**Kick-off: pan for the rice bread maker**

Our home bread maker lets people who avoid wheat start from whole rice. One removable pan must mill the soaked rice, knead the dough and bake the loaf. The machine is fixed; we need the pan with its blades and handle. Volume is 50,000 a year. It is a mid-priced appliance, so cost matters, but a pan that drips or sticks will come back to us.

**Machine interfaces**
- A 70 mm socket centres the pan's lower rim. Four round lugs, 90° apart, lock with a short twist. One opposite pair is 4.2 mm in diameter, spans 77.6 mm and sits 7 mm above the rim. The other is 5.3 mm, spans 84.6 mm and sits 11.5 mm above it.
- There are two concentric outputs; one is held still while the other works. Directions are seen from below.
  - Milling: clockwise, 3,000 rpm, 0.4 N·m. Three dogs push at radii 10.5 to 13.5 mm, 7.5 to 12.5 mm inside the rim.
  - Kneading: anticlockwise, 300 rpm, up to 2.5 N·m. Two opposite dogs push at radii 20 to 23 mm, 5 to 12 mm inside the rim.

**Targets**
- Holds at least 1.4 litres to the brim, for a 510 g batch.
- Empty mass, complete: at most 800 g.
- In the machine, handle included: at most 205 mm high, and turns within a 210 mm circle.
- Milling tip speed of at least 6.5 m/s. Grains must keep moving, not settle.
- Every part withstands 180 °C for 50 minutes per bake.
- No drips into the machine, cold or hot.
- The handle takes a 50 N pull without a lasting bend.
- The user can take the blades out and apart for washing without tools. They stay in when the empty pan is turned over, and come away with the loaf.
- Surfaces that touch food meet food-contact rules.

Processes and suppliers are open.

---

I lay the assembly out mouth down, as it is built on the bench. Heights below are as in use.

## Design decisions

**1. What the loads come to.** Kneading at 2.5 N·m on a paddle centred 38 mm out means 2500/38 = 66 N of dough force. It acts well above any bearing, so it also tilts the shaft. Milling is light but fast. All of it goes through the oven at 180 °C.

**2. Sink the cutter below the loaf.** On a flat floor the dome over the cutter would stand 42 mm up into the bread. A round well 25 mm deep leaves 17 mm showing. It also collects the grains where the 48 mm cutter runs. Tip speed is π × 0.048 × 50 = 7.5 m/s.

**3. One shaft inside the other.** The outputs are concentric, so a 6 mm inner shaft mills and a hollow shaft with a 14 mm journal kneads. Ball bearings for the inner shaft lose: a common 6 × 13 mm one leaves 0.5 mm of wall in the journal, and a thin 6 × 10 mm one leaves 0.75 mm under the driver's flats and costs more than a bush. Two sintered bronze bushes of 9 mm outside diameter fit. The hollow shaft's thinnest section, 11.5 mm across flats round a 9 mm bore, sees about 13 MPa in torsion, taken as a round tube; 304 yields in shear at about 120.

The dough tilts the outer bush with 66 N × 53 mm = 3.5 N·m. Over 14 × 16 mm that peaks at 6M/dL² + F/dL, about 6 MPa. At 0.22 m/s this gives 1.4 MPa·m/s, against about 1.8 for oil-filled bronze. That is close, so wear needs a test.

**4. Dome and cutter must not bind.** A bearing between the dome and the fast shaft would sit in batter and let one drag the other. Instead the guard and dome ride only on the hollow shaft, by a 17 mm hexagon and a 20 mm pilot. The cutter rides only on the inner shaft, its hub resting on a cross pin. The dome lets the hub rise 1 mm, so it stays on the pin.

**5. Rice up, dough round.** Batter passes a 4.5 mm gap under the guard (π × 62 × 4.5 = 876 mm²) and rises through nine 8 mm inlets (452 mm²), so the gap is not the throttle. The cutter's arms dip 18° toward the inlets, and their top bevels pump upward. Three baffles break the swirl, and six windows let the batter out. For kneading, the dome carries a paddle, two ribs in the pan wall hold the dough back, and nine vanes sweep beneath the guard.

**6. No moat, no drip.** A housing just wide enough for its screws, 65 mm, would leave a trench in the 79.4 mm well: π/4 × (79.4² − 65²) × 8.5 = 14 ml of old dough. So the bearing housing fills the well as a false floor, with an L-section silicone gasket under and around it. Three posts reach through the pan and bear on the base. They set the squeeze at 2.0 to 1.6 mm, or 20%, and the screws clamp metal on metal. The screw holes are blind. One lip seal closes each shaft.

Hot silicone swells, so the gasket's outer corner is R6.5 in a well corner of R3.7. I estimate 0.8 kN of push cold and 1.6 kN hot, against about 2 kN where the base floor yields.

**7. Meeting the machine.** The base carries the register and lugs. The milling coupling has three ramped dogs, and its drive tightens it on its M5 thread. The kneading dogs push two bent tabs on a 2 mm steel driver. At 58 N per tab, 16 mm up, a 7.5 × 2 mm root sees 186 MPa. Type 430 yields at about 260. One tab alone would see 372.

**8. A drawn shell.** The pan has about 0.071 m² of sheet: 350 g at 1.8 mm. A casting at 2.5 mm would add some 135 g and bring the whole to about 835 g, over the limit. Drawn 3003 aluminium wins. The walls open 1.3° toward the mouth to free the loaf.

**9. A handle that folds.** A fixed hoop 72 mm high would bring the pan to about 255 mm, over the limit. So a 3 mm spring-wire bail swings in two riveted ears. With 50 N at its middle, 25 N × 73.5 mm / 2.65 mm³ = 690 MPa. Hard 301 wire yields above 1,000.

**10. Apart by hand.** The blade unit pulls off an O-ring squeezed 18%. A 30° twist past a moulded latch parts dome and guard and frees the cutter.

## Making 50,000 a year

- **Pan:** blanked, drawn in stages, trimmed, pierced last, non-stick inside (not in the model yet). Needs generous radii.
- **Base, housing, dome:** A380 die castings. Two slides form the base's lugs. The housing is bored for bush and seal in one chucking, then tapped and coated with the fits masked. The dome needs no slides or machining and is coated all over.
- **Guard, coupling:** moulded PPS-GF40, for heat; the coupling is moulded round a cold-formed, tapped 304 insert.
- **Hollow shaft:** 304, turned, milled, and ground for seal and bush.
- **Inner shaft:** 420, headed, turned, threaded and drilled; journals hardened and ground.
- **Cutter:** 420 sheet, formed, hardened, edges ground.
- **Cutter hub:** metal-injection-moulded 304, staked over the cutter.
- **Driver, ears, thrust washers:** pressed stainless sheet.
- **Bushes:** pressed, sintered, sized, oiled.
- **Gasket:** moulded silicone.
- **Bail:** bent wire.
- **Bought:** three M4 × 10 countersunk screws, four 2 mm rivets, 12 mm E-clip, 2.5 × 10 grooved pin, 17.5 × 1.5 O-ring, lip seals 20 × 30 × 5 and 6 × 12 × 4.

## Building it

1. Press the inner bushes into the hollow shaft. Add washer, inner shaft and small seal, then the cross pin, which the seal could not pass, and the O-ring.
2. Press the outer bush into the housing. Add washer, large seal, shaft pair and gasket.
3. Set this in the pan with its posts through the floor. Add the base and tighten its screws evenly.
4. Add washer, wing driver and E-clip, then the small washer and the coupling.
5. Hold the bail sprung in, fit the ears and rivet them.
6. Stake the cutter on its hub, lay it in the dome, twist on the guard and push the unit home.
7. Check with water for drips.

## Check against the brief

- **Machine interfaces:** lugs and dogs met as drawn. The rim, 70.0 to 70.2 mm, has no play in a 70 mm socket: the buyer must give the socket's bore and tolerance, and the rim be reduced to suit.
- **Capacity:** met, about 1.6 litres against 1.4.
- **Mass:** met, about 700 g against 800.
- **Height:** met, 185 mm over the ears against 205.
- **Turning circle:** met, 182 mm at the folded bail's corners against 210.
- **Tip speed:** met, 7.5 m/s against 6.5.
- **Grains kept moving:** to be tested.
- **Kneading 2.5 N·m:** the hollow shaft holds by calculation, the tabs only if they share the load, so their tolerance must be worked out or the steel made 2.5 mm; the moulded guard, which also takes the dough's tilt, and the bush's wear are to be tested.
- **Milling 0.4 N·m:** strength met by calculation. 50 N at each end of the pin shears it at 10 MPa, and the shaft's 3.8 mm thread relief sees at most 37 MPa in torsion. Both steels stand 120 or more in shear.
- **180 °C:** material ratings suit, given a high-temperature oil in the bushes; the hot gasket's push on the base is to be tested.
- **No drips:** to be tested.
- **Handle, 50 N:** met by calculation.
- **Washing without tools:** met. The O-ring's grip, estimated at 4 to 12 N on a 75 g unit, is to be tested, as is release with the loaf.
- **Food contact:** to be tested.
- **Cost:** not costed.

Trade-offs, of which the first two stay open:
- The draw will thin the pan's corners below 1.8 mm, by an amount still unchecked. The thinnest wall must be worked out, and the sheet or the radii enlarged if it is too weak.
- The base wall is about 5 mm thick past its cored foot, against 1.5 mm at the rim, so pores are likely there. Nothing has to seal on that side, but the wall carries load: core it deeper, or cut up first castings to prove them sound.
- The hollow shaft has 0.45 mm of end play as drawn, and scatter may take some to 0.6 mm.

design.py (build123d, millimetres) builds the pieces and their assembly, and ends with product, the parts list, where each made piece names the folder of its shop programs. Its other words: bodies: what moves as one, the first standing still; joins: how the copies of a body hold; joints: a tree, each at 0 in the pose drawn; holds_by: the pair that keeps a setting, or hand, or load; lifted: off the floor for this move; stops: copies that meet at the end of a range; followers: pushed along until they touch; order: each copy with the way it comes from, and how far; show: about six seconds of the product at work; set: formed after fitting; comes_out: pulls right out; part_of: the larger machine; limbs: a latch, tab or flap that bends as part of its piece; yearly: how many are made in a year; spec: the ratings, loads, sizes and flows of such a product; turn: leaves its place by turning. Part 1 of 2:

FILE: design.py
"""Rice bread maker pan with two concentric drives, standing upside down on its bail ears."""

from functools import cache
from math import asin, cos, degrees, hypot, radians, sin, tan

from build123d import *


# Pan: z = 0 at its mouth
PAN_T = 1.8
PAN_L, PAN_W, PAN_R, PAN_DRAFT = 139.5, 116.5, 36, 1.3  # outside the wall, at the mouth
FLAT_H, FLAT_D, SHOULDER_SLOPE, SHOULDER_R, CREASE_R = 115.5, 105, 40, 16, 4
WELL_H, WELL_D, WELL_DRAFT, WELL_EDGE_R, WELL_ROOT_R = 140.5, 83, 1, 5.5, 3.6
RIM_L, RIM_W, RIM_R, RIM_ROOT_R = 150, 123.5, 38, 3
LEDGE_X, LEDGE_W, LEDGE_RUN, LEDGE_R = 80.5, 61, 15, 6  # the flange widens at 45 degrees over each ear
RIB_X, RIB_R, RIB_DEPTH, RIB_END, RIB_END_R, RIB_BLEND = -9.5, 21, 2.5, 32, 6, 3
MARK_Y, MARK_L, MARK_R, MARK_DEPTH = -47.7, 6.6, 2.2, 0.5
PAN_HOLE_D, POST_HOLE_D = 39, 8.5

# Base: z = 0 at its foot
BASE_D, BASE_H, BASE_WALL = 70, 35, 1.5
BAND_D, BAND_H, FOOT_D, FOOT_H, NECK_H = 72.8, 13, 75, 3, 29
BASE_FLOOR_D, BASE_FLOOR_Z, BASE_FLOOR_T = 61, 4, 2
SKIRT_D, SKIRT_DEPTH = 69.4, 7.5  # cored from beneath
LUGS = [(0, 4.2, 38.8, 28), (90, 5.3, 42.3, 23.5)]  # pairs: angle, diameter, reach, height; the machine's bayonet
PAD_W, PAD_FROM, PAD_H = 9.6, 22.4, 0.5
DRAIN_D, DRAIN_AT = 4, 27.6
PIP_D, PIP_H, PIP_PITCH, PIP_Y = 2, 0.3, 12, -27  # either side of the front screw
COLLAR_BORE, COLLAR_D, COLLAR_H, NOTCH_D, NOTCH_ANGLE = 34.6, 39.5, 3, 40.6, 52
SCREW_AT, SCREW_ANGLE, SCREW_HOLE_D, SINK_D = 26, 30, 4.5, 8.5
SCREW_D, SCREW_L, SCREW_HEAD_D, SCREW_HEAD_H = 4, 10, 7.5, 2.2  # DIN 965 M4
BOSS_D, CAST_R = 8.5, 0.8

# Bearing housing and gasket: z = 0 on the floor of the well, the food side below; together they fill the well from wall to wall
CAP_D, CAP_H, CAP_WALL, CAP_CORED_D, CAP_DRAFT = 76.2, 8.5, 2.5, 65, 1.5
SPIGOT_D, SPIGOT_H, SPIGOT_WALL, BOSS_WALL, GROOVE_Z, FLANGE_ROOM_D = COLLAR_BORE - 0.2, 8, 1.8, 2.3, 2, 27
POST_D, TAP_DEPTH, TAP_DRILL, DRILL_DEPTH = 8, 7.2, 3.3, 8.3  # M4; the posts reach through the pan and bear on the base
GASKET_BORE, GASKET_T, GASKET_ROOM = 64, 2, 1.6
GASKET_CORNER_R = 6.5  # rounder than the well's corner, which leaves room for the squeezed and heated rubber
GASKET_H = CAP_H - 0.7  # its lip is moulded short, and grows by the rest as it is squeezed
CAP_CORNER_R = WELL_EDGE_R - PAN_T - GASKET_ROOM

# Bushes, washers and seals (bore, outside, length)
OUTER_BUSH, BUSH_FLANGE_D, BUSH_FLANGE_T, INNER_BUSH = (14, 20, 16), 24, 1.5, (6, 9, 8)
LARGE_WASHER, SMALL_WASHER = (14.2, 20, 0.5), (6.2, 9, 0.5)
LARGE_SEAL, SMALL_SEAL = (20, 30, 5), (6, 12, 4)
OUTER_PRESS, INNER_PRESS, RUNNING = 0.04, 0.03, 0.06  # pressing a bush in takes about 0.025 off its running play
END_PLAY, BUSH_DROP, CLIP_GAP = 0.3, 1.8, 0.1
SHAFT_CLIP = (12, 23, 1.3)  # DIN 6799: groove, outside, thickness

# Hollow shaft: z = 0 at its food end
HOLLOW_L, HOLLOW_BORE, HEAD_D, HEAD_L, LEAD_IN = 40.8, 7.5, LARGE_SEAL[0], 17.5, (0.8, 2)
HEX_AF, HEX_L, HEX_CHAMFER = 17, 5, 1  # drives the blade unit
GRIP_RING, GRIP_AT, GRIP_GROOVE_D, GRIP_GROOVE_W = (17.5, 1.5), 6.8, 17.7, 2  # O-ring, squeezed 18%: holds the blade unit with 4 to 12 N, and lets it go with the loaf
DRIVE_AF, COLLAR_ROOM_D, COLLAR_ROOM_L = 11.5, 10, 6.8
JOURNAL_D = OUTER_BUSH[0] - RUNNING
DRIVER_SEAT = HEAD_L + END_PLAY + OUTER_BUSH[2] + 2 * LARGE_WASHER[2]

# Inner shaft: z = 0 at its food end
SHAFT_D, SHAFT_OUT, SHAFT_POINT, SHAFT_COLLAR_D, SHAFT_COLLAR_L = INNER_BUSH[0] - RUNNING, 15.5, (1, 1.5), 9, 1.5
THREAD_D, THREAD_PITCH, THREAD_L, RELIEF_D, RELIEF_L, SHOULDER_PROUD = 5, 0.8, 7, 3.8, 1.5, 0.1  # M5
PIN_D, PIN_L, PIN_AT = 2.5, 10, 8.5  # ISO 8740
COLLAR_TOP = SHAFT_OUT + COLLAR_ROOM_L - SMALL_WASHER[2] - END_PLAY + SHOULDER_PROUD
SHOULDER = SHAFT_OUT + HOLLOW_L + SMALL_WASHER[2] + SHOULDER_PROUD

# Wing driver: z = 0 at its underside, the tabs on the x axis
DRIVER_T, DRIVER_BEND_R, DRIVER_ANGLE = 2, 2, 124.5
DRIVER_HUB_D = 33.5
WING_R, WING_CENTRE = 19.2, (9, -2)
TAB_IN, TAB_OUT, TAB_TOP_OUT, TAB_H, TAB_KNEE = 20, 27.5, 23.5, 18, 7
DART_R, DART_AT = 2.8, 1.9  # stiffens the bend
BEND_Y = DRIVER_T / 2 + DRIVER_BEND_R  # where a wing starts to turn up into its tab
HOLE_PLAY = 0.25  # of punched holes on their flats

# Coupling: z = 0 at its underside
DISC_D, DISC_T, HUB_D, COUPLING_H, RECESS_D = 37, 2, 12.4, 8.3, 10.2
DOG_D, DOG_TOP_D, DOG_START, DOG_ANGLE, RAMP_ANGLE, DOG_STEP_AT, DOG_STEP = 30, 27.2, 52, 62, 54, 10.5, 0.8
INSERT_D, INSERT_AF, INSERT_HEX, INSERT_L, INSERT_PROUD = 7.6, 8, (1.5, 4), 6.5, 0.2

# Blade unit: z rises into the pan. Guard and dome ride on the hollow shaft alone, and the cutter, captive between them, on the inner shaft alone
# Guard: z = 0 under its plate
GUARD_D, GUARD_FLANGE_D, GUARD_T, GUARD_RIM_T, GUARD_GAP = 62, 66.2, 2.5, 1.7, 4.5  # grains pass through the gap under it
SLEEVE_D, SLEEVE_DOWN, SLEEVE_PLAY, SLEEVE_DRAFT, INLET_D, INLET_AT, INLETS = 25, 3.4, 0.15, 0.6, 8, 19.5, 9
VANE_T, VANE_H, VANE_END, WIPER_END = 2, 2.8, 27.5, 38  # they sweep the floor of the well in kneading
GATE_FLAT = 1  # on one flange: it keeps the gate's vestige clear of the dome
# Bayonet of the dome on the guard; the dough's drag and the cutter's swirl both turn the claws against their stops
CLAW_ANGLE, TWIST, STOP_ANGLE, SLIT_ANGLE = 20, 30, 7, 2.5  # degrees
CLAW_T, CLAW_PLAY, SEAT_PLAY = 2, 0.15, 0.2
LATCH_T, LATCH_GAP, LATCH_CATCH = 1.3, 1.5, 0.9  # the finger bends by 0.8% as the claw passes
LATCH_ROOT_R, LATCH_SETBACK = 1.5, 2.5  # the stop at the finger's root stands back by so many degrees, so that the claw clears the radius
# Dome: z = 0 at its rim
DOME_D, DOME_WALL, DOME_SKIRT, DOME_EDGE, DOME_CROWN, DOME_BOSS_D, DOME_TOP_D = 71, 2, 10, (31, 14.5), 18.5, 23, 17
WINDOW_IN, WINDOW_SILL, WINDOW_ANGLE, WINDOW_AT, BAFFLE_T, BAFFLE_IN = 28, 9, 32, 30, 3, 29
PADDLE_REACH, PADDLE_LOW, PADDLE_H, PADDLE_TOP_W, PADDLE_R, PADDLE_T, PADDLE_DRAFT = 46, 14.5, 53, 18, 6, 5, 1.3
# Cutter and its hub: z = 0 under the cutter
CUTTER_D, CUTTER_W, CUTTER_T, CUTTER_HUB_D, BEVEL_ANGLE = 48, 10, 1, 21, 20  # bevelled on top, so that it pumps upward and presses itself onto the pin
DROOP_AT, DROOP, DROOP_R, EDGE_FROM = 14, 18, 2, 1.5  # the arms dip toward the inlets
HUB_SEAT_D, HUB_AF, STAKE_D, STAKE_T, HUB_FLANGE_D, HUB_FLANGE_T = 14.5, 13, 16, 0.6, 17.5, 1.5
HUB_BODY_D, HUB_CAP_D, HUB_L, HUB_TIP_R, HUB_WALL, HUB_BORE = 14, 9.5, 17.5, 3.5, 1.6, 6.1
MOUTH_D, SLOT_W, RAMP_FROM, RAMP_TO = 10.8, 2.8, 0.5, 3.5
CUTTER_UP, HUB_FLOAT = 1.4, 1  # clear of the guard, and of the dome, which keeps the hub from rising off the pin
SLOT_END = SHAFT_OUT - PIN_AT + PIN_D / 2 - CUTTER_UP

# Bail and ears
WIRE_D, WIRE_CHAMFER, BAIL_HALF, BAIL_REACH, BAIL_R, HOOK_R, BAIL_TIP = 3, 0.4, 68.8, 72, 24, 6, 83
BAIL_SPRING = 4  # degrees that each corner stands open when free, so that the hooks press into the ears
BAIL_STOP = 5.2  # degrees past level, where a leg meets the flange
EAR_T, EAR_L, EAR_H, EAR_CORNER_R, EAR_X, EAR_HOLE_D, PIVOT_Z = 0.8, 54, 9.5, 2, 73.1, 3.6, 3.8
RIVET_D, RIVET_HOLE_D, RIVET_X, RIVET_PITCH = 2, 2.1, 77.3, 32

# Heights above the table, and angles at rest
FLOOR_Z = EAR_H + WELL_H - PAN_T
BASE_Z = EAR_H + WELL_H
BUSH_Z = FLOOR_Z - BUSH_DROP
HOLLOW_Z = BUSH_Z - LARGE_WASHER[2] - END_PLAY - HEAD_L
SCREW_Z = BASE_Z + BASE_FLOOR_Z - (SINK_D - SCREW_D) / 2 + SCREW_HEAD_H
SHAFT_Z = HOLLOW_Z - SHAFT_OUT
GUARD_Z = FLOOR_Z - CAP_H - GUARD_GAP
DOME_Z = GUARD_Z - GUARD_T + CLAW_T
CUTTER_Z = HOLLOW_Z - CUTTER_UP
SLEEVE_H = GUARD_Z - HOLLOW_Z
DOME_H = DOME_Z - CUTTER_Z + HUB_L + HUB_FLOAT + DOME_WALL
# Seen from the base, the kneading drive turns anticlockwise and the cutter clockwise
DOME_ANGLE = DRIVER_ANGLE + WINDOW_AT - (TWIST + CLAW_ANGLE) / 2  # the claws lie against their stops
BAIL_DROP = degrees(asin((PIVOT_Z - WIRE_D / 2) / BAIL_REACH))

# Seats in the housing
SEAL_FLOOR = LARGE_SEAL[2] - CAP_H
BUSH_SEAT = BUSH_Z - FLOOR_Z + BUSH_FLANGE_T
HOUSING_END = BUSH_Z - FLOOR_Z + OUTER_BUSH[2] - 0.3
HOUSING_BORE = [(LARGE_SEAL[1] / 2 + 0.4, -CAP_H), (LARGE_SEAL[1] / 2, 0.8 - CAP_H), (LARGE_SEAL[1] / 2, SEAL_FLOOR), (FLANGE_ROOM_D / 2, SEAL_FLOOR),
                (FLANGE_ROOM_D / 2, BUSH_SEAT), (OUTER_BUSH[1] / 2 + 0.4, BUSH_SEAT), (OUTER_BUSH[1] / 2, BUSH_SEAT + 0.8), (OUTER_BUSH[1] / 2, HOUSING_END)]

UP = (Align.CENTER, Align.CENTER, Align.MIN)
DOWN = (Align.CENTER, Align.CENTER, Align.MAX)


def slope(angle):
    return tan(radians(angle))


def polar(r, angle):
    return r * cos(radians(angle)), r * sin(radians(angle))


def section(points, plane=Plane.XZ):
    """A face through points; on the default plane they are (radius, height)."""
    return plane * Face(Wire.make_polygon(points))


def sector(inner, outer, start, end):
    with BuildSketch() as sketch:
        with BuildLine():
            outside = CenterArc((0, 0), outer, start, end - start)
            inside = CenterArc((0, 0), inner, start, end - start)
            Line(inside @ 0, outside @ 0)
            Line(inside @ 1, outside @ 1)
        make_face()
    return sketch.face()


def double_d(diameter, across):
    with BuildSketch() as sketch:
        Circle(diameter / 2)
        Rectangle(2 * diameter, across, mode=Mode.INTERSECT)
    return sketch.face()


def flats(across, z, length):
    """What a cutter takes off for two flats that face +y and -y."""
    return [Solid.make_box(40, 10, length, Plane((-20, y, z))) for y in (across / 2, -across / 2 - 10)]


def level(edges, z):
    return [e for e in edges if abs(e.bounding_box().min.Z - z) < 0.01 and abs(e.bounding_box().max.Z - z) < 0.01]


def screw_circle():
    return PolarLocations(SCREW_AT, 3, SCREW_ANGLE)


def rivet_places():
    return GridLocations(2 * RIVET_X, RIVET_PITCH, 2, 2)


def rod(radius, length, end_radius, grow):
    """The tool that forms a dent: a rod about z = 0 with rounded ends, larger all round by grow."""
    with BuildPart() as tool:
        with BuildSketch(Plane.XZ):
            if end_radius < radius:
                RectangleRounded(2 * (radius + grow), length + 2 * grow, end_radius + grow)
            else:
                SlotOverall(length + 2 * grow, 2 * (radius + grow), rotation=90)
            split(bisect_by=Plane.YZ)
        revolve(axis=Axis.Z)
    return tool.part


@cache
def pan_form(inset):
    """All that the pan's skin encloses: inset is 0 for its outside and PAN_T for its inside."""
    flange, flat, well = PAN_T - inset, FLAT_H - inset, WELL_H - inset
    apex = FLAT_H + FLAT_D / 2 * slope(SHOULDER_SLOPE) - inset / cos(radians(SHOULDER_SLOPE))
    with BuildPart() as form:
        with BuildSketch():
            RectangleRounded(PAN_L - 2 * inset, PAN_W - 2 * inset, PAN_R - inset)
        extrude(amount=WELL_H, taper=PAN_DRAFT)
        revolve(section([(0, -1), ((apex + 1) / slope(SHOULDER_SLOPE), -1), (0, apex)]), Axis.Z, mode=Mode.INTERSECT)
        fillet([e for e in form.edges() if FLAT_H / 2 < e.bounding_box().min.Z and e.bounding_box().max.Z < FLAT_H], SHOULDER_R - inset)
        split(bisect_by=Plane.XY.offset(flat), keep=Keep.BOTTOM)
        fillet(level(form.edges(), flat), CREASE_R - inset)
        # ribs that hold the dough back
        rib = Location((RIB_X, -PAN_W / 2 + RIB_END * slope(PAN_DRAFT) + RIB_DEPTH - RIB_R, RIB_END), (-PAN_DRAFT, 0, -90)) * Pos(Z=FLAT_H / 2) * rod(RIB_R, FLAT_H, RIB_END_R, inset)
        for turn in (0, 180):
            before = form.part
            add(tool := rib.rotate(Axis.Z, turn), mode=Mode.SUBTRACT)
            fillet(new_edges(before, tool, combined=form.part), RIB_BLEND - inset)
        # blade well
        with BuildSketch(Plane.XY.offset(flat)):
            Circle(WELL_D / 2 - inset + (WELL_H - flat) * slope(WELL_DRAFT))
        extrude(amount=well - flat, taper=WELL_DRAFT)
        fillet(level(form.edges(), well), WELL_EDGE_R - inset)
        fillet([e for e in level(form.edges(), flat) if e.is_closed], WELL_ROOT_R + inset)
        # index mark
        add(Location((0, MARK_Y, FLAT_H + MARK_R - MARK_DEPTH), (90, 0, 90)) * rod(MARK_R, MARK_L, MARK_R, inset), mode=Mode.SUBTRACT)
        # flange
        with Locations((0, 0, flange)):
            Box(2 * LEDGE_X + 40, RIM_W + 40, 10, align=DOWN)
        fillet([e for e in level(form.edges(), flange) if abs(e.center().X) < LEDGE_X and abs(e.center().Y) < RIM_W / 2], RIM_ROOT_R + inset)
    return form.part


def make_pan():
    with BuildPart() as pan:
        add(pan_form(0))
        add(pan_form(PAN_T), mode=Mode.SUBTRACT)
        with BuildSketch(Plane.XY.offset(-1)) as rim:
            RectangleRounded(RIM_L, RIM_W, RIM_R)
            half = [(LEDGE_X - LEDGE_RUN, -LEDGE_W / 2 - LEDGE_RUN), (LEDGE_X, -LEDGE_W / 2), (LEDGE_X, LEDGE_W / 2), (LEDGE_X - LEDGE_RUN, LEDGE_W / 2 + LEDGE_RUN)]
            Polygon(*half, *[(-x, -y) for x, y in half], align=None)
            fillet([v for v in rim.vertices() if abs(v.X) > LEDGE_X - LEDGE_RUN], LEDGE_R)
        extrude(amount=WELL_H + 2, mode=Mode.INTERSECT)
        with BuildSketch():
            Circle(PAN_HOLE_D / 2)
            with screw_circle():
                Circle(POST_HOLE_D / 2)
            with rivet_places():
                Circle(RIVET_HOLE_D / 2)
        extrude(amount=WELL_H + 1, both=True, mode=Mode.SUBTRACT)
    return pan.part


def make_base():
    rim, band, foot, floor, skirt = BASE_D / 2, BAND_D / 2, FOOT_D / 2, BASE_FLOOR_D / 2, SKIRT_D / 2
    under, bore = BASE_FLOOR_Z - BASE_FLOOR_T, COLLAR_BORE / 2
    with BuildPart() as base:
        with BuildSketch(Plane.XZ) as wall:
            Polygon((bore, under), (skirt - 2.6, under), (skirt - 2.2, SKIRT_DEPTH), (skirt - 0.4, SKIRT_DEPTH), (skirt, 0), (foot, 0), (foot, FOOT_H),
                    (band + 0.1, FOOT_H + 0.6), (band, BAND_H), (band - 0.7, BAND_H + 0.7), (rim + 0.4, NECK_H), (rim + 0.1, NECK_H + 0.5), (rim, BASE_H),
                    (rim - BASE_WALL, BASE_H), (floor, BASE_FLOOR_Z), (bore + 0.1, BASE_FLOOR_Z), align=None)
            fillet([v for v in wall.vertices() if v.Y == SKIRT_DEPTH or v.X == floor], 0.7)
        revolve(axis=Axis.Z)
        for angle, d, reach, height in LUGS:
            lug = section([(rim - 1, 0), (reach, 0), (reach, d / 2 - 0.08), (rim - 1, d / 2 + 0.08)], Plane.XY)
            lug = lug.fillet_2d(0.8, [lug.vertices().group_by(Axis.X)[-1].sort_by(Axis.Y)[-1]])
            with Locations((0, 0, height)), PolarLocations(0, 2, angle):
                add(Solid.revolve(lug, 360, Axis.X))
        with BuildSketch(Plane.XY.offset(BASE_FLOOR_Z)):
            with PolarLocations(PAD_FROM + PAD_W, 6):
                SlotOverall(2 * PAD_W, PAD_W)
            Circle(floor + 1, mode=Mode.INTERSECT)
        extrude(amount=PAD_H, taper=20)
        with Locations((0, PIP_Y, BASE_FLOOR_Z)), GridLocations(PIP_PITCH, 0, 2, 1):
            Cone(PIP_D / 2, PIP_D / 2 - PIP_H, PIP_H, align=UP)
        # the collar that centres the housing stands on four tongues
        for k in range(4):
            extrude(Pos(Z=BASE_FLOOR_Z) * sector(bore + 0.1, COLLAR_D / 2, 90 * k + NOTCH_ANGLE / 2, 90 * k + 90 - NOTCH_ANGLE / 2), COLLAR_H, taper=4)
            extrude(Pos(Z=under) * sector(bore - 2, NOTCH_D / 2 - 0.1, 90 * k - NOTCH_ANGLE / 2 + 0.4, 90 * k + NOTCH_ANGLE / 2 - 0.4), BASE_FLOOR_T, taper=-3, mode=Mode.SUBTRACT)
        with screw_circle():
            Cone(BOSS_D / 2, BOSS_D / 2 + 0.15, under, align=UP)
        fillet([e for e in level(base.edges().filter_by(GeomType.CIRCLE), under) if BOSS_D / 2 < e.radius < BOSS_D], CAST_R)
        sink = BASE_FLOOR_Z - (SINK_D - SCREW_HOLE_D) / 2
        with screw_circle():
            add(Solid.revolve(section([(0, 0), (SCREW_HOLE_D / 2 - 0.1, 0), (SCREW_HOLE_D / 2, sink), (SINK_D / 2, BASE_FLOOR_Z), (0, BASE_FLOOR_Z)]), 360, Axis.Z), mode=Mode.SUBTRACT)
        with Locations((0, 0, under)), PolarLocations(DRAIN_AT, 3, SCREW_ANGLE + 60):
            Cone(DRAIN_D / 2 - 0.1, DRAIN_D / 2, BASE_FLOOR_T, align=UP, mode=Mode.SUBTRACT)
    return base.part


def tapped(d, depth, drill, drilled):
    """A blind tapped hole from z = 0 upward, with its drill's point."""
    return Solid.revolve(section([(0, 0), (d / 2, 0), (d / 2, depth), (drill / 2, depth), (drill / 2, drilled), (0, drilled + drill / 2 * slope(31))]), 360, Axis.Z)


def housing_body():
    """The housing before it is bored and tapped."""
    boss, spigot, cap, cored = OUTER_BUSH[1] / 2 + BOSS_WALL, SPIGOT_D / 2, CAP_D / 2, CAP_CORED_D / 2
    with BuildPart() as hollow:  # cored from the dry side, round three screw posts
        with BuildSketch(Plane.XY.offset(-GASKET_ROOM)) as plan:
            Circle(cored)
            Circle(spigot + 0.5, mode=Mode.SUBTRACT)
            with PolarLocations(SCREW_AT + BOSS_D / 2, 3, SCREW_ANGLE):
                SlotOverall(2 * BOSS_D, BOSS_D, mode=Mode.SUBTRACT)
            fillet([v for v in plan.vertices() if hypot(v.X, v.Y) > cored - 0.01 and abs(v.Y) > 0.01], 2)
        extrude(amount=CAP_WALL - CAP_H + GASKET_ROOM, taper=3)
        fillet(level(hollow.edges(), CAP_WALL - CAP_H), CAST_R)
    with BuildPart() as housing:
        with BuildSketch(Plane.XZ) as wall:
            Polygon((0, -CAP_H), (0, HOUSING_END), (boss, HOUSING_END), (boss + 0.6, GROOVE_Z), (spigot - SPIGOT_WALL - 0.4, GROOVE_Z), (spigot - SPIGOT_WALL, SPIGOT_H), (spigot, SPIGOT_H),
                    (spigot, PAN_T), (spigot + 0.4, PAN_T), (spigot + 0.5, -GASKET_ROOM), (cap, -GASKET_ROOM), (cap + (CAP_H - GASKET_ROOM) * slope(CAP_DRAFT), -CAP_H), align=None)
            fillet([v for v in wall.vertices() if v.Y == GROOVE_Z], 0.7)
            fillet([v for v in wall.vertices() if v.X == cap], CAP_CORNER_R)
        revolve(axis=Axis.Z)
        add(hollow.part, mode=Mode.SUBTRACT)
        with Locations((0, 0, PAN_T)), screw_circle():
            Cone(BOSS_D / 2 - 0.05, POST_D / 2, PAN_T + GASKET_ROOM, align=DOWN)
    return housing.part

def make_housing():
    with BuildPart() as housing:
        add(housing_body())
        revolve(section([(0, -CAP_H), *HOUSING_BORE, (0, HOUSING_END)]), Axis.Z, mode=Mode.SUBTRACT)
        with Locations((0, 0, PAN_T)), screw_circle():
            add(tapped(SCREW_D, TAP_DEPTH, TAP_DRILL, DRILL_DEPTH), rotation=(180, 0, 0), mode=Mode.SUBTRACT)
    return housing.part


def make_ring(bore, outside, length):
    with BuildPart() as ring:
        with BuildSketch():
            Circle(outside / 2)
            Circle(bore / 2, mode=Mode.SUBTRACT)
        extrude(amount=length)
    return ring.part


def make_gasket():
    """As moulded. It seals on the floor and on the wall of the well; squeezed, it ends flush with the housing's top, clear of the guard's wipers."""
    bore, cap, squeeze = GASKET_BORE / 2, CAP_D / 2, (GASKET_T - GASKET_ROOM) / 2
    top = cap + (GASKET_H - GASKET_ROOM) * slope(CAP_DRAFT)
    with BuildPart() as gasket:
        with BuildSketch(Plane.XZ) as half:
            Polygon((bore, squeeze), (bore, squeeze - GASKET_T), (cap - squeeze, squeeze - GASKET_T), (top - squeeze, -GASKET_H), (top - squeeze + GASKET_T, -GASKET_H), (cap + GASKET_ROOM, squeeze), align=None)
            fillet([v for v in half.vertices() if v.X == cap - squeeze], CAP_CORNER_R - squeeze)
            fillet([v for v in half.vertices() if v.X > cap and v.Y > 0], GASKET_CORNER_R)
        revolve(axis=Axis.Z)
    return gasket.part


def make_large_washer():
    return make_ring(*LARGE_WASHER)


def make_small_washer():
    return make_ring(*SMALL_WASHER)


def make_outer_bush():
    bore, outside, length = OUTER_BUSH
    with BuildPart() as bush:
        Cylinder(BUSH_FLANGE_D / 2, BUSH_FLANGE_T, align=UP)
        Cylinder((outside + OUTER_PRESS) / 2, length, align=UP)
        Hole(bore / 2)
    return bush.part


def make_inner_bush():
    bore, outside, length = INNER_BUSH
    return make_ring(bore, outside + INNER_PRESS, length)


def make_hollow_shaft():
    head, journal, seal, room, seat = HEAD_D / 2, JOURNAL_D / 2, SMALL_SEAL[1] / 2, COLLAR_ROOM_D / 2, INNER_BUSH[1] / 2
    bore, dry_stop, food_stop = HOLLOW_BORE / 2, HOLLOW_L - INNER_BUSH[2], COLLAR_ROOM_L + INNER_BUSH[2]
    with BuildPart() as shaft:
        revolve(section([(seal + 0.3, 0), (head - HEX_CHAMFER / slope(30), 0), (head, HEX_CHAMFER), (head, HEAD_L - LEAD_IN[1]), (head - LEAD_IN[0], HEAD_L), (journal, HEAD_L), (journal, HOLLOW_L - 0.3),
                         (journal - 0.3, HOLLOW_L), (seat + 0.2, HOLLOW_L), (seat, HOLLOW_L - 0.4), (seat, dry_stop), (bore, dry_stop), (bore, food_stop), (seat, food_stop),
                         (seat, COLLAR_ROOM_L + 0.4), (seat + 0.2, COLLAR_ROOM_L), (room, COLLAR_ROOM_L), (room, SMALL_SEAL[2]), (seal, SMALL_SEAL[2]), (seal, 0.6)]), Axis.Z)
        with Locations((0, 0, DRIVER_SEAT + DRIVER_T + CLIP_GAP)):
            add(make_ring(SHAFT_CLIP[0], HEAD_D, SHAFT_CLIP[2] + 0.05), mode=Mode.SUBTRACT)
        with Locations((0, 0, GRIP_AT - GRIP_GROOVE_W / 2)):
            add(make_ring(GRIP_GROOVE_D, 2 * HEAD_D, GRIP_GROOVE_W), mode=Mode.SUBTRACT)
        with BuildSketch():
            Circle(HEAD_D)
            RegularPolygon(HEX_AF / 2, 6, major_radius=False, mode=Mode.SUBTRACT)
        extrude(amount=HEX_L, mode=Mode.SUBTRACT)
        add(flats(DRIVE_AF, DRIVER_SEAT, HOLLOW_L), mode=Mode.SUBTRACT)
    return shaft.part


def make_inner_shaft():
    r, collar, thread, relief, end = SHAFT_D / 2, SHAFT_COLLAR_D / 2, THREAD_D / 2, RELIEF_D / 2, SHOULDER + THREAD_L
    with BuildPart() as shaft:
        revolve(section([(0, 0), (r - SHAFT_POINT[0], 0), (r, SHAFT_POINT[1]), (r, COLLAR_TOP - SHAFT_COLLAR_L), (collar, COLLAR_TOP - SHAFT_COLLAR_L), (collar, COLLAR_TOP), (r, COLLAR_TOP),
                         (r, SHOULDER), (relief, SHOULDER), (relief, SHOULDER + RELIEF_L), (thread, SHOULDER + RELIEF_L), (thread, end - 0.5), (thread - 0.5, end), (0, end)]), Axis.Z)
        with Locations((0, 0, PIN_AT)):
            Cylinder(PIN_D / 2, PIN_L, rotation=(0, 90, 0), mode=Mode.SUBTRACT)
    return shaft.part


def driver_plate():
    """The flat part of the wing driver."""
    with BuildSketch() as wing:
        with Locations(WING_CENTRE):
            Circle(WING_R)
        with Locations((WING_CENTRE[0], BEND_Y)):
            Rectangle(TAB_OUT - WING_CENTRE[0], WING_R, align=Align.MIN, mode=Mode.INTERSECT)
    with BuildSketch() as plate:
        Circle(DRIVER_HUB_D / 2)
        Polygon((0, 0), (WING_CENTRE[0], 0), (WING_CENTRE[0], WING_CENTRE[1] + WING_R), (0, DRIVER_HUB_D / 2), align=None)
        add(wing.sketch)
        add(plate.sketch.rotate(Axis.Z, 180))
        relief = TAB_IN - DRIVER_HUB_D / 2
        with PolarLocations(0, 2), Locations((TAB_IN - relief / 2, BEND_Y)):
            Circle(relief / 2, mode=Mode.SUBTRACT)
        add(double_d(JOURNAL_D + HOLE_PLAY, DRIVE_AF + HOLE_PLAY), mode=Mode.SUBTRACT)
    return plate.sketch


def tab_bend(start, end, height):
    """The sheet where it turns up into a tab, from x = start to end."""
    with BuildPart() as bend:
        with BuildSketch(Plane.YZ.offset(start)):
            with BuildLine():
                FilletPolyline((BEND_Y + 1, DRIVER_T / 2), (0, DRIVER_T / 2), (0, height), radius=BEND_Y)
            trace(line_width=DRIVER_T)
        extrude(amount=end - start)
    return bend.part


def dart(radius):
    """A rod that lies across the bend of a tab."""
    shift = DART_AT * cos(radians(45))
    return Location(((TAB_IN + TAB_OUT) / 2, shift - DRIVER_T / 2, shift), (45, 0, 0)) * Solid.make_cylinder(radius, 20, Plane.XY.offset(-10))


def dart_rib():
    with BuildPart() as rib:
        add(dart(DART_R))
        with Locations((TAB_IN, DRIVER_T / 2, DRIVER_T)):
            Box(TAB_OUT, TAB_H, TAB_H, align=Align.MIN, mode=Mode.INTERSECT)
    return rib.part


def make_wing_driver():
    with BuildPart() as tab:
        add(tab_bend(TAB_IN, TAB_OUT, TAB_H))
        with BuildSketch(Plane.XZ) as side:
            Polygon((TAB_IN, 0), (TAB_OUT, 0), (TAB_OUT, TAB_KNEE), (TAB_TOP_OUT, TAB_H), (TAB_IN, TAB_H), align=None)
            fillet(side.vertices().group_by(Axis.Y)[-1], 1)
        extrude(amount=BEND_Y, both=True, mode=Mode.INTERSECT)
    with BuildPart() as driver:
        extrude(driver_plate(), DRIVER_T)
        with PolarLocations(0, 2):
            add(tab.part)
            add(dart_rib())
            add(dart(DART_R - DRIVER_T), mode=Mode.SUBTRACT)
    return driver.part


def make_insert():
    with BuildPart() as insert:
        Cylinder(INSERT_D / 2, INSERT_L, align=UP)
        with BuildSketch(Plane.XY.offset(INSERT_HEX[0])):
            RegularPolygon(INSERT_AF / 2, 6, major_radius=False)
        extrude(amount=INSERT_HEX[1] - INSERT_HEX[0])
        Hole(THREAD_D / 2)
    return insert.part


def over_ramp(drop):
    """The room above a dog's helical ramp, lowered by drop."""
    rise = (COUPLING_H - DISC_T) / RAMP_ANGLE
    ribs = [Wire.make_polygon([(*polar(r, a), z) for r, z in ((4, low), (DISC_D / 2, low), (DISC_D / 2, 2 * COUPLING_H), (4, 2 * COUPLING_H))])
            for a in range(-6, DOG_ANGLE + 12, 10) for low in [DISC_T + rise * a - drop]]
    return Solid.make_loft(ribs)


def dog_pocket():
    """Cores a dog out from behind."""
    with BuildPart() as pocket:
        extrude(sector(HUB_D / 2 + 1.3, DOG_TOP_D / 2 - 1.4, 16, DOG_ANGLE - 14), COUPLING_H - DISC_T, taper=3)
        add(over_ramp(DISC_T + 0.5), mode=Mode.SUBTRACT)
    return pocket.part


def make_coupling():
    with BuildPart() as dog:
        with BuildSketch(Plane.XY.offset(1)):
            add(sector(HUB_D / 2 - 1.2, DOG_D / 2 + 1, -4, DOG_ANGLE))
            with PolarLocations(0, 1, DOG_ANGLE):
                Rectangle(DOG_STEP_AT, 2 * DOG_STEP, align=(Align.MIN, Align.CENTER), mode=Mode.SUBTRACT)
        extrude(amount=COUPLING_H - 1, taper=2)
        Cone(DOG_D / 2, DOG_TOP_D / 2, COUPLING_H, align=UP, mode=Mode.INTERSECT)
        add(over_ramp(0), mode=Mode.SUBTRACT)
    seat = INSERT_L - INSERT_PROUD
    with BuildPart() as coupling:
        with BuildSketch(Plane.XZ) as half:
            Polygon((0, 0), (DISC_D / 2, 0), (DISC_D / 2 - 0.04, DISC_T), (HUB_D / 2 + 0.2, DISC_T), (HUB_D / 2, COUPLING_H), (0, COUPLING_H), align=None)
            fillet([v for v in half.vertices() if v.Y == DISC_T], 0.8)
        revolve(axis=Axis.Z)
        with PolarLocations(0, 3, DOG_START):
            add(dog.part)
            add(dog_pocket(), mode=Mode.SUBTRACT)
        with Locations((0, 0, seat)):
            Cone(RECESS_D / 2 - 0.7, RECESS_D / 2, COUPLING_H - seat, align=UP, mode=Mode.SUBTRACT)
        with Locations((0, 0, -INSERT_PROUD)):
            add(make_insert(), mode=Mode.SUBTRACT)
            Cylinder(INSERT_D / 2, INSERT_L, align=UP, mode=Mode.SUBTRACT)
    return coupling.part


def guard_socket():
    """Fits the head of the hollow shaft: a lead-in, a round pilot and the hexagon."""
    bore, seat = (HEAD_D + SLEEVE_PLAY) / 2, SLEEVE_H - HEX_L
    with BuildPart() as socket:
        revolve(section([(0, -SLEEVE_DOWN), (bore + 0.5, -SLEEVE_DOWN), (bore, 0.9 - SLEEVE_DOWN), (bore, seat), (0, seat)]), Axis.Z)
        with BuildSketch(Plane.XY.offset(seat)):
            RegularPolygon((HEX_AF + SLEEVE_PLAY) / 2 + HEX_L * slope(SLEEVE_DRAFT), 6, major_radius=False)
        extrude(amount=HEX_L, taper=SLEEVE_DRAFT)
    return socket.part


def make_guard():
    sleeve, rim, flange = SLEEVE_D / 2, GUARD_D / 2, GUARD_FLANGE_D / 2
    inside, tooth, locked, stop = rim - GUARD_RIM_T, rim + CLAW_PLAY + LATCH_CATCH, TWIST / 2, TWIST / 2 + CLAW_ANGLE
    with BuildPart() as guard:
        with BuildSketch(Plane.XZ) as half:
            Polygon((0, -SLEEVE_DOWN), (sleeve, -SLEEVE_DOWN), (sleeve + 0.1, 0), (rim, 0), (rim, 2 * GUARD_T), (inside, 2 * GUARD_T), (inside, GUARD_T),
                    (sleeve - 0.2, GUARD_T), (sleeve - 0.5, SLEEVE_H), (0, SLEEVE_H), align=None)
            fillet([v for v in half.vertices() if 0 < v.X < inside - 1 and v.Y >= 0], 0.8)
        revolve(axis=Axis.Z)
        # bayonet: each claw comes in between two flanges, and turns under one of them as far as its stop
        with BuildSketch(Plane.XY.offset(GUARD_T)), PolarLocations(0, 3):
            add(sector(rim - 1, flange, locked + SLIT_ANGLE, 120 - locked))
        extrude(amount=GUARD_T)
        with BuildSketch(), PolarLocations(0, 3):
            add([sector(rim - 1, flange, start, start + STOP_ANGLE) for start in (-locked - STOP_ANGLE, stop)])
        extrude(amount=GUARD_T)
        split(bisect_by=Plane.XZ.offset(GATE_FLAT - flange))
        # latch: at the first claw the rim is cut free, and its tooth springs out behind the claw
        with BuildSketch(Plane.XY.offset(-1)) as slit:
            add([sector(rim - LATCH_T - LATCH_GAP, rim - LATCH_T, -locked, locked + SLIT_ANGLE), sector(inside, flange + 1, locked, locked + SLIT_ANGLE)])
            fillet([v for v in slit.vertices() if v.Y < 0], 0.7)
        with BuildSketch(Plane.XY.offset(-1)) as root:
            add(sector(rim, flange + 2, -locked - LATCH_SETBACK, 0))
            fillet(root.vertices().sort_by(Axis.X)[0], LATCH_ROOT_R)
        extrude(amount=SLEEVE_H, mode=Mode.SUBTRACT)
        with BuildSketch():
            Polygon(polar(rim - 0.4, locked - 7), polar(tooth, locked - 2), polar(rim - 0.1, locked - 0.1), align=None)
        extrude(amount=2 * GUARD_T)
        for count, end in ((INLETS, VANE_END), (3, WIPER_END)):
            with BuildSketch(), PolarLocations((end + sleeve - 1.5) / 2, count, stop + STOP_ANGLE / 2):
                SlotOverall(end - sleeve + 1.5, VANE_T)
            extrude(amount=-VANE_H, taper=2)
        with PolarLocations(INLET_AT, INLETS, stop + STOP_ANGLE / 2 + 180 / INLETS):
            Hole(INLET_D / 2)
        add(guard_socket(), mode=Mode.SUBTRACT)
    return guard.part


@cache
def dome_room():
    """The milling chamber under the dome. The guard bears on three baffles."""
    rim, boss, top, (edge_r, edge_z) = DOME_D / 2 - DOME_WALL, DOME_BOSS_D / 2 - DOME_WALL, DOME_TOP_D / 2 - DOME_WALL, DOME_EDGE
    with BuildPart() as room:
        with BuildSketch(Plane.XZ) as half:
            Polygon((0, 0), (rim, 0), (rim - 0.5, DOME_SKIRT - 0.8), (edge_r - 1, edge_z - 1.9), (boss, DOME_CROWN - DOME_WALL), (top, DOME_H - DOME_WALL), (0, DOME_H - DOME_WALL), align=None)
            fillet([v for v in half.vertices() if v.X > 0 and v.Y > 0], 1.5)
        revolve(axis=Axis.Z)
        with BuildSketch(Plane.XY.offset(CLAW_T + GUARD_T + SEAT_PLAY)), PolarLocations(DOME_D / 2, 3, 2 * WINDOW_AT):
            SlotOverall(DOME_D - 2 * BAFFLE_IN, BAFFLE_T)
        extrude(amount=DOME_CROWN, taper=-3, mode=Mode.SUBTRACT)
        with BuildSketch(), PolarLocations(0, 3, WINDOW_AT):
            add(sector(GUARD_D / 2 + CLAW_PLAY, DOME_D / 2, -CLAW_ANGLE / 2, CLAW_ANGLE / 2))
        extrude(amount=CLAW_T, mode=Mode.SUBTRACT)
    return room.part


@cache
def dome_outside():
    rim = DOME_D / 2
    with BuildPart() as paddle:
        with BuildSketch(Plane.XZ) as side:
            Polygon((5, 0), (rim + 0.3, 0), (rim + 1.1, PADDLE_LOW), (PADDLE_REACH, PADDLE_LOW), (PADDLE_REACH - 2, PADDLE_H), (PADDLE_REACH - PADDLE_TOP_W, PADDLE_H), (5, DOME_H - 3), align=None)
            fillet(side.vertices().group_by(Axis.Y)[-1], PADDLE_R)
        extrude(amount=PADDLE_T, both=True)
        tip = PADDLE_T / 2 - (PADDLE_H + 1) * slope(PADDLE_DRAFT)
        extrude(section([(-PADDLE_T / 2, 0), (PADDLE_T / 2, 0), (tip, PADDLE_H + 1), (-tip, PADDLE_H + 1)], Plane.YZ), PADDLE_REACH + 1, dir=(1, 0, 0), mode=Mode.INTERSECT)
    with BuildPart() as dome:
        with BuildSketch(Plane.XZ) as half:
            Polygon((0, 0), (rim, 0), (rim - 0.3, DOME_SKIRT), DOME_EDGE, (DOME_BOSS_D / 2 - 0.3, DOME_CROWN), (DOME_TOP_D / 2 - 0.5, DOME_H), (0, DOME_H), align=None)
            fillet([v for v in half.vertices() if v.X > 0 and v.Y > 0], 2)
        revolve(axis=Axis.Z)
        add(paddle.part.rotate(Axis.Z, 180))
    return dome.part


def dome_windows():
    with BuildPart() as window:
        extrude(Pos(Z=WINDOW_SILL) * sector(WINDOW_IN, DOME_D / 2 + 1, -WINDOW_ANGLE / 2, WINDOW_ANGLE / 2), DOME_CROWN, taper=-3)
    return [place * window.part for place in PolarLocations(0, 6, WINDOW_AT).locations]


def claw_shafts():
    """Every second window reaches down to a claw."""
    with BuildPart() as shaft:
        extrude(Pos(Z=CLAW_T) * sector(WINDOW_IN + 1.5, DOME_D / 2 - DOME_WALL, -CLAW_ANGLE / 2 - 1, CLAW_ANGLE / 2 + 1), DOME_CROWN, taper=-2)
    return [place * shaft.part for place in PolarLocations(0, 3, WINDOW_AT).locations]


def make_dome():
    with BuildPart() as dome:
        add(dome_outside())
        add([dome_room(), *dome_windows(), *claw_shafts()], mode=Mode.SUBTRACT)
    return dome.part


def hub_socket():
    """The bore and two crossed slots for the pin. Their ramps meet in ridges, which centre the shaft and turn the hub onto the pin from any angle."""
    mouth, slot, bore, end = MOUTH_D / 2, SLOT_W / 2, HUB_BORE / 2, HUB_L - HUB_WALL - 1
    ridge = mouth * cos(radians(45)) + 0.1
    with BuildPart() as socket:
        with BuildSketch(Plane.XZ):
            Polygon((0, -2), (ridge, -2), (ridge, RAMP_FROM), (slot, RAMP_TO), (slot, SLOT_END), (0, SLOT_END), align=None)
            mirror(about=Plane.YZ)
        extrude(amount=mouth + 1, both=True)
        add(socket.part, rotation=(0, 0, 90))
        Cylinder(mouth, 2 * HUB_L, mode=Mode.INTERSECT)
        revolve(section([(0, 0), (bore, 0), (bore, end), (0, end + 1)]), Axis.Z)
    return socket.part


def hub_body():
    """The hub above the cutter."""
    flange, body, cap, top = HUB_FLANGE_D / 2, HUB_BODY_D / 2, HUB_CAP_D / 2, CUTTER_T + HUB_FLANGE_T
    with BuildPart() as hub:
        with BuildSketch(Plane.XZ) as half:
            Polygon((0, CUTTER_T), (flange, CUTTER_T), (flange, top), (body + 0.1, top), (body, SLOT_END + 0.8), (cap + 0.1, SLOT_END + 2.8), (cap, HUB_L), (0, HUB_L), align=None)
            fillet([v for v in half.vertices() if cap < v.X < flange], 0.8)
            fillet([v for v in half.vertices() if v.X == cap], HUB_TIP_R)
        revolve(axis=Axis.Z)
    return hub.part


def make_cutter_hub():
    with BuildPart() as hub:
        add(hub_body())
        extrude(double_d(HUB_SEAT_D, HUB_AF), CUTTER_T)
        Cylinder(STAKE_D / 2, STAKE_T, align=DOWN)  # staked over the cutter, which swells the seat to fill its hole
        add(hub_socket(), mode=Mode.SUBTRACT)
    return hub.part


def cutter_plan(span):
    with BuildSketch() as plan:
        RectangleRounded(span, CUTTER_W, 1)
        Circle(CUTTER_HUB_D / 2)
        fillet([v for v in plan.vertices() if abs(v.X) < CUTTER_HUB_D / 2 and abs(abs(v.Y) - CUTTER_W / 2) < 0.01], 2)
        add(double_d(HUB_SEAT_D, HUB_AF), mode=Mode.SUBTRACT)
    return plan.sketch


def cutter_sheet(span):
    """A sheet that is bent as the cutter is."""
    knee, drop = DROOP_AT + CUTTER_T / 2 * slope(DROOP / 2), (span / 2 - DROOP_AT) * slope(DROOP)
    with BuildPart() as sheet:
        with BuildSketch(Plane.XZ.shift_origin((0, 0, CUTTER_T / 2))):
            with BuildLine():
                FilletPolyline((DROOP_AT - knee - span / 2, -drop), (-knee, 0), (knee, 0), (knee - DROOP_AT + span / 2, -drop), radius=DROOP_R + CUTTER_T / 2)
            trace(line_width=CUTTER_T)
        extrude(amount=span / 2, both=True)
    return sheet.part


def make_cutter():
    edge = CUTTER_W / 2
    with BuildPart() as cutter:
        add(cutter_sheet(CUTTER_D + 2))
        extrude(cutter_plan(CUTTER_D), CUTTER_W, both=True, mode=Mode.INTERSECT)
        bevel = Solid.extrude(section([(edge, 0), (edge, 2 * CUTTER_T), (edge - 2 * CUTTER_T / slope(BEVEL_ANGLE), 2 * CUTTER_T)], Plane.YZ.offset(EDGE_FROM)), (CUTTER_D / 2, 0, 0))
        with PolarLocations(0, 2):
            add(Location((DROOP_AT, 0, 0), (0, DROOP, 0)) * bevel, mode=Mode.SUBTRACT)
    return cutter.part

def make_bail():
    with BuildPart() as bail:
        with BuildLine() as path:
            Polyline((-BAIL_TIP, 0), (-BAIL_HALF, 0), (-BAIL_HALF, -BAIL_REACH), (BAIL_HALF, -BAIL_REACH), (BAIL_HALF, 0), (BAIL_TIP, 0))
            fillet(path.vertices().group_by(Axis.Y)[0], BAIL_R)
            fillet([v for v in path.vertices() if v.Y == 0 and abs(v.X) == BAIL_HALF], HOOK_R)
        with BuildSketch(Plane.YZ.offset(-BAIL_TIP)):
            Circle(WIRE_D / 2)
        sweep(path=path.wire())
        chamfer(bail.faces().filter_by(GeomType.PLANE).edges(), WIRE_CHAMFER)
    return bail.part


def make_ear():
    """z = 0 against the pan's flange, x = 0 at the inner face of the upright."""
    with BuildPart() as ear:
        with BuildSketch(Plane.XZ):
            with BuildLine():
                FilletPolyline((LEDGE_X - EAR_X, -EAR_T / 2), (EAR_T / 2, -EAR_T / 2), (EAR_T / 2, -EAR_H), radius=1.5 * EAR_T)
            trace(line_width=EAR_T)
        extrude(amount=EAR_L / 2, both=True)
        fillet(ear.edges().filter_by(Axis.X).group_by(Axis.Z)[0] + ear.edges().filter_by(Axis.Z).group_by(Axis.X)[-1], EAR_CORNER_R)
        with Locations((0, 0, PIVOT_Z - EAR_H)):
            Cylinder(EAR_HOLE_D / 2, 4 * EAR_T, rotation=(0, 90, 0), mode=Mode.SUBTRACT)
        with Locations((RIVET_X - EAR_X, 0)), GridLocations(0, RIVET_PITCH, 1, 2):
            Hole(RIVET_HOLE_D / 2)
    return ear.part


# Bought parts

def cross_recess(span, depth):
    with BuildPart() as recess:
        Cone(span / 6, span / 2, depth, align=DOWN)
        with BuildSketch():
            Rectangle(span, span / 4.5)
            Rectangle(span / 4.5, span)
            Rectangle(span / 2.4, span / 2.4, rotation=45)
        extrude(amount=-depth, mode=Mode.INTERSECT)
    return recess.part


def make_base_screw():
    head, r = SCREW_HEAD_D / 2, SCREW_D / 2
    with BuildPart() as screw:
        revolve(section([(0, 0), (head, 0), (head, head - r - SCREW_HEAD_H), (r, -SCREW_HEAD_H), (r, 0.4 - SCREW_L), (r - 0.4, -SCREW_L), (0, -SCREW_L)]), Axis.Z)
        add(cross_recess(4.8, 2.2), mode=Mode.SUBTRACT)
    return screw.part


def make_rivet():
    grip, head, high = PAN_T + EAR_T, 0.875 * RIVET_D, 0.6 * RIVET_D
    with BuildPart() as rivet:
        with BuildSketch(Plane.XZ):
            with BuildLine():
                Polyline((head, 0), (RIVET_D / 2, 0), (RIVET_D / 2, -grip), (head, -grip))
                TangentArc((0, high), (head, 0), tangent=(1, 0))
                TangentArc((0, -grip - high), (head, -grip), tangent=(1, 0))
                Line((0, high), (0, -grip - high))
            make_face()
        revolve(axis=Axis.Z)
    return rivet.part


def make_clip(groove, outside, thickness):
    with BuildPart() as clip:
        add(make_ring(groove, outside, thickness))
        with BuildSketch():
            Polygon((0, -0.43 * groove), (0.4 * groove, -0.43 * groove), (outside / 2, -0.5 * groove), (outside / 2, 0.5 * groove), (0.4 * groove, 0.43 * groove), (0, 0.43 * groove), align=None)
        extrude(amount=thickness, mode=Mode.SUBTRACT)
    return clip.part


def make_grip_ring():
    bore, cord = GRIP_RING
    with BuildPart() as ring:
        Torus((bore + cord) / 2, cord / 2)
    return ring.part


def make_seal(bore, outside, length):
    """A rotary shaft seal, open toward z = 0; its lip and rim are drawn a little into shaft and seat."""
    r, rim, w = bore / 2, outside / 2 + 0.1, (outside - bore) / 2
    with BuildPart() as seal:
        revolve(section([(rim, 0), (rim, length), (r + 0.3, length), (r + 0.3, 0.55 * length), (r - 0.2, 0.35 * length), (r - 0.2, 0.25 * length), (r + 0.1, 0.1 * length),
                         (r + 0.35 * w, 0.1 * length), (r + 0.35 * w, 0.7 * length), (rim - 0.35 * w, 0.7 * length), (rim - 0.35 * w, 0)]), Axis.Z)
    return seal.part


def make_pin():
    with BuildPart() as pin:
        Cylinder(PIN_D / 2, PIN_L, align=UP)
    return pin.part


def on_axis(z, angle=0):
    return Location((0, 0, z), (0, 0, angle))


def head_down(z, angle=0):
    return on_axis(z, angle) * Rot(180, 0, 0)


if __name__ == "__main__":
    inner_bush, large_washer, small_washer = make_inner_bush(), make_large_washer(), make_small_washer()
    base_screw, ear, rivet = make_base_screw(), make_ear(), make_rivet()
    assembly = Compound(children=[
        on_axis(EAR_H) * make_pan(),  # Pan-1
        on_axis(BASE_Z) * make_base(),  # Base-1
        *[on_axis(SCREW_Z) * place * Rot(Z=twist) * base_screw for place, twist in zip(screw_circle().locations, (-5, 15, 5))],  # Base screw
        on_axis(FLOOR_Z) * make_housing(),  # Bearing housing-1
        on_axis(FLOOR_Z) * make_gasket(),  # Gasket-1
        on_axis(BUSH_Z) * make_outer_bush(),  # Outer bush-1
        on_axis(FLOOR_Z - CAP_H) * make_seal(*LARGE_SEAL),  # Large seal-1
        on_axis(HOLLOW_Z, DRIVER_ANGLE) * make_hollow_shaft(),  # Hollow shaft-1
        *[on_axis(z) * large_washer for z in (BUSH_Z - LARGE_WASHER[2], BUSH_Z + OUTER_BUSH[2])],  # Large washer
        on_axis(HOLLOW_Z + DRIVER_SEAT, DRIVER_ANGLE) * make_wing_driver(),  # Wing driver-1
        on_axis(HOLLOW_Z + DRIVER_SEAT + DRIVER_T + CLIP_GAP, DRIVER_ANGLE + 90) * make_clip(*SHAFT_CLIP),  # Driver clip-1
        *[on_axis(HOLLOW_Z + z) * inner_bush for z in (COLLAR_ROOM_L, HOLLOW_L - INNER_BUSH[2])],  # Inner bush
        on_axis(HOLLOW_Z) * make_seal(*SMALL_SEAL),  # Small seal-1
        on_axis(SHAFT_Z) * make_inner_shaft(),  # Inner shaft-1
        *[on_axis(HOLLOW_Z + z) * small_washer for z in (COLLAR_ROOM_L - SMALL_WASHER[2], HOLLOW_L)],  # Small washer
        Location((-PIN_L / 2, 0, SHAFT_Z + PIN_AT), (0, 90, 0)) * make_pin(),  # Cross pin-1
        on_axis(SHAFT_Z + SHOULDER) * make_insert(),  # Insert-1
        on_axis(SHAFT_Z + SHOULDER + INSERT_PROUD) * make_coupling(),  # Coupling-1
        on_axis(HOLLOW_Z + GRIP_AT) * make_grip_ring(),  # Grip ring-1
        head_down(GUARD_Z, DRIVER_ANGLE) * make_guard(),  # Guard-1
        head_down(DOME_Z, DOME_ANGLE) * make_dome(),  # Dome-1
        head_down(CUTTER_Z) * make_cutter_hub(),  # Cutter hub-1
        head_down(CUTTER_Z) * make_cutter(),  # Cutter-1
        Location((0, 0, PIVOT_Z), (BAIL_DROP, 0, 0)) * make_bail(),  # Bail-1
        *[on_axis(EAR_H) * place * ear for place in PolarLocations(EAR_X, 2).locations],  # Ear
        *[on_axis(EAR_H + PAN_T) * place * rivet for place in rivet_places().locations],  # Rivet
    ])

ABOVE, BELOW = [0, 0, 1], [0, 0, -1]
LATCH_R = (GUARD_D - LATCH_T) / 2
LATCH_HALF = LATCH_R * sin(radians(TWIST / 2))
LATCH_BOX = [[LATCH_R - 2, 0.4 - LATCH_HALF, -1], [GUARD_FLANGE_D / 2, LATCH_HALF + 0.5, SLEEVE_H]]


def put(copies, way, travel):
    return {"put": copies if isinstance(copies, list) else [copies], "from": way, "travel": travel}


def seal(size):
    return {"bought": "rotary shaft seal {}x{}x{}, food-grade FKM, stainless spring, ribbed outside".format(*size), "material": "rubber FKM", "finish": "black rubber"}


def screw(name, d, pitch, start, length):
    return {"bought": f"{name} A2, cross recess, with a locking patch for 200 C", "material": "stainless steel 304", "finish": "stainless steel",
            "threads": [{"male": True, "d": d, "pitch": pitch, "from": [0, 0, -start], "to": [0, 0, -length]}]}


product = {
    "name": "Rice bread maker pan with two concentric drives",
    "yearly": 50000,
    "part_of": "bread maker",
    "pieces": {
        "Pan": {"folder": "pan", "material": "aluminium 3003-H14", "finish": "aluminium"},
        "Base": {"folder": "base", "material": "aluminium A380", "finish": "aluminium"},
        "Bearing housing": {"folder": "bearing_housing", "material": "aluminium A380", "finish": "black paint"},  # resin-bonded PTFE
        "Gasket": {"folder": "gasket", "material": "silicone", "finish": "black rubber"},
        "Outer bush": {"folder": "outer_bush", "material": "sintered bronze", "finish": "bronze"},
        "Inner bush": {"folder": "inner_bush", "material": "sintered bronze", "finish": "bronze"},
        "Hollow shaft": {"folder": "hollow_shaft", "material": "stainless steel 304", "finish": "stainless steel"},
        "Inner shaft": {"folder": "inner_shaft", "material": "stainless steel 420", "finish": "stainless steel",
                        "threads": [{"male": True, "d": THREAD_D, "pitch": THREAD_PITCH, "from": [0, 0, SHOULDER + RELIEF_L], "to": [0, 0, SHOULDER + THREAD_L]}]},
        "Large washer": {"folder": "large_washer", "material": "stainless spring steel 301", "finish": "stainless steel"},
        "Small washer": {"folder": "small_washer", "material": "stainless spring steel 301", "finish": "stainless steel"},
        "Wing driver": {"folder": "wing_driver", "material": "stainless steel 430", "finish": "stainless steel"},
        "Coupling": {"folder": "coupling", "material": "PPS-GF40", "finish": "#62788a plastic"},
        "Insert": {"folder": "insert", "material": "stainless steel 304", "finish": "stainless steel",
                   "threads": [{"male": False, "d": THREAD_D, "pitch": THREAD_PITCH, "from": [0, 0, 0], "to": [0, 0, INSERT_L]}]},
        "Dome": {"folder": "dome", "material": "aluminium A380", "finish": "dark grey paint"},  # resin-bonded PTFE
        "Guard": {"folder": "guard", "material": "PPS-GF40", "finish": "black plastic"},
        "Cutter hub": {"folder": "cutter_hub", "material": "stainless steel 304", "finish": "stainless steel", "set": True},
        "Cutter": {"folder": "cutter", "material": "stainless steel 420", "finish": "stainless steel"},
        "Bail": {"folder": "bail", "material": "stainless spring steel 301", "finish": "stainless steel"},
        "Ear": {"folder": "ear", "material": "stainless steel 304", "finish": "stainless steel"},
        "Base screw": screw("countersunk screw DIN965 M4x10", SCREW_D, 0.7, SCREW_HEAD_H, SCREW_L),
        "Rivet": {"bought": "RIVET 2x2.6", "material": "stainless steel 304", "finish": "stainless steel"},
        "Driver clip": {"bought": "DIN6799 12", "material": "stainless spring steel 301", "finish": "stainless steel"},
        "Grip ring": {"bought": "O-ring {}x{}, food-grade silicone, 50 Shore A".format(*GRIP_RING), "material": "silicone", "finish": "black rubber"},
        "Cross pin": {"bought": "ISO8740 grooved pin 2.5x10", "material": "stainless steel 303", "finish": "stainless steel"},
        "Large seal": seal(LARGE_SEAL),
        "Small seal": seal(SMALL_SEAL),
    },
    "bodies": {  # the thrust washers float, and are listed with their shafts
        "pan": ["Pan-1"],
        "kneader": ["Hollow shaft-1", "Large washer-1", "Large washer-2", "Wing driver-1", "Driver clip-1", "Inner bush-1", "Inner bush-2", "Small seal-1", "Grip ring-1"],
        "miller": ["Inner shaft-1", "Small washer-1", "Small washer-2", "Cross pin-1", "Insert-1", "Coupling-1"],
        "guard": ["Guard-1"],
        "dome": ["Dome-1"],
        "cutter": ["Cutter hub-1", "Cutter-1"],
        "bail": ["Bail-1"],
    },
    "joins": [
        ["Outer bush-1", "Bearing housing-1", "press"], ["Large seal-1", "Bearing housing-1", "press"],
        ["Inner bush-1", "Hollow shaft-1", "press"], ["Inner bush-2", "Hollow shaft-1", "press"], ["Small seal-1", "Hollow shaft-1", "press"],
        ["Cross pin-1", "Inner shaft-1", "press"], ["Coupling-1", "Insert-1", "overmould"],
        ["Driver clip-1", "Hollow shaft-1", "snap"], ["Cutter hub-1", "Cutter-1", "stake"],
    ],
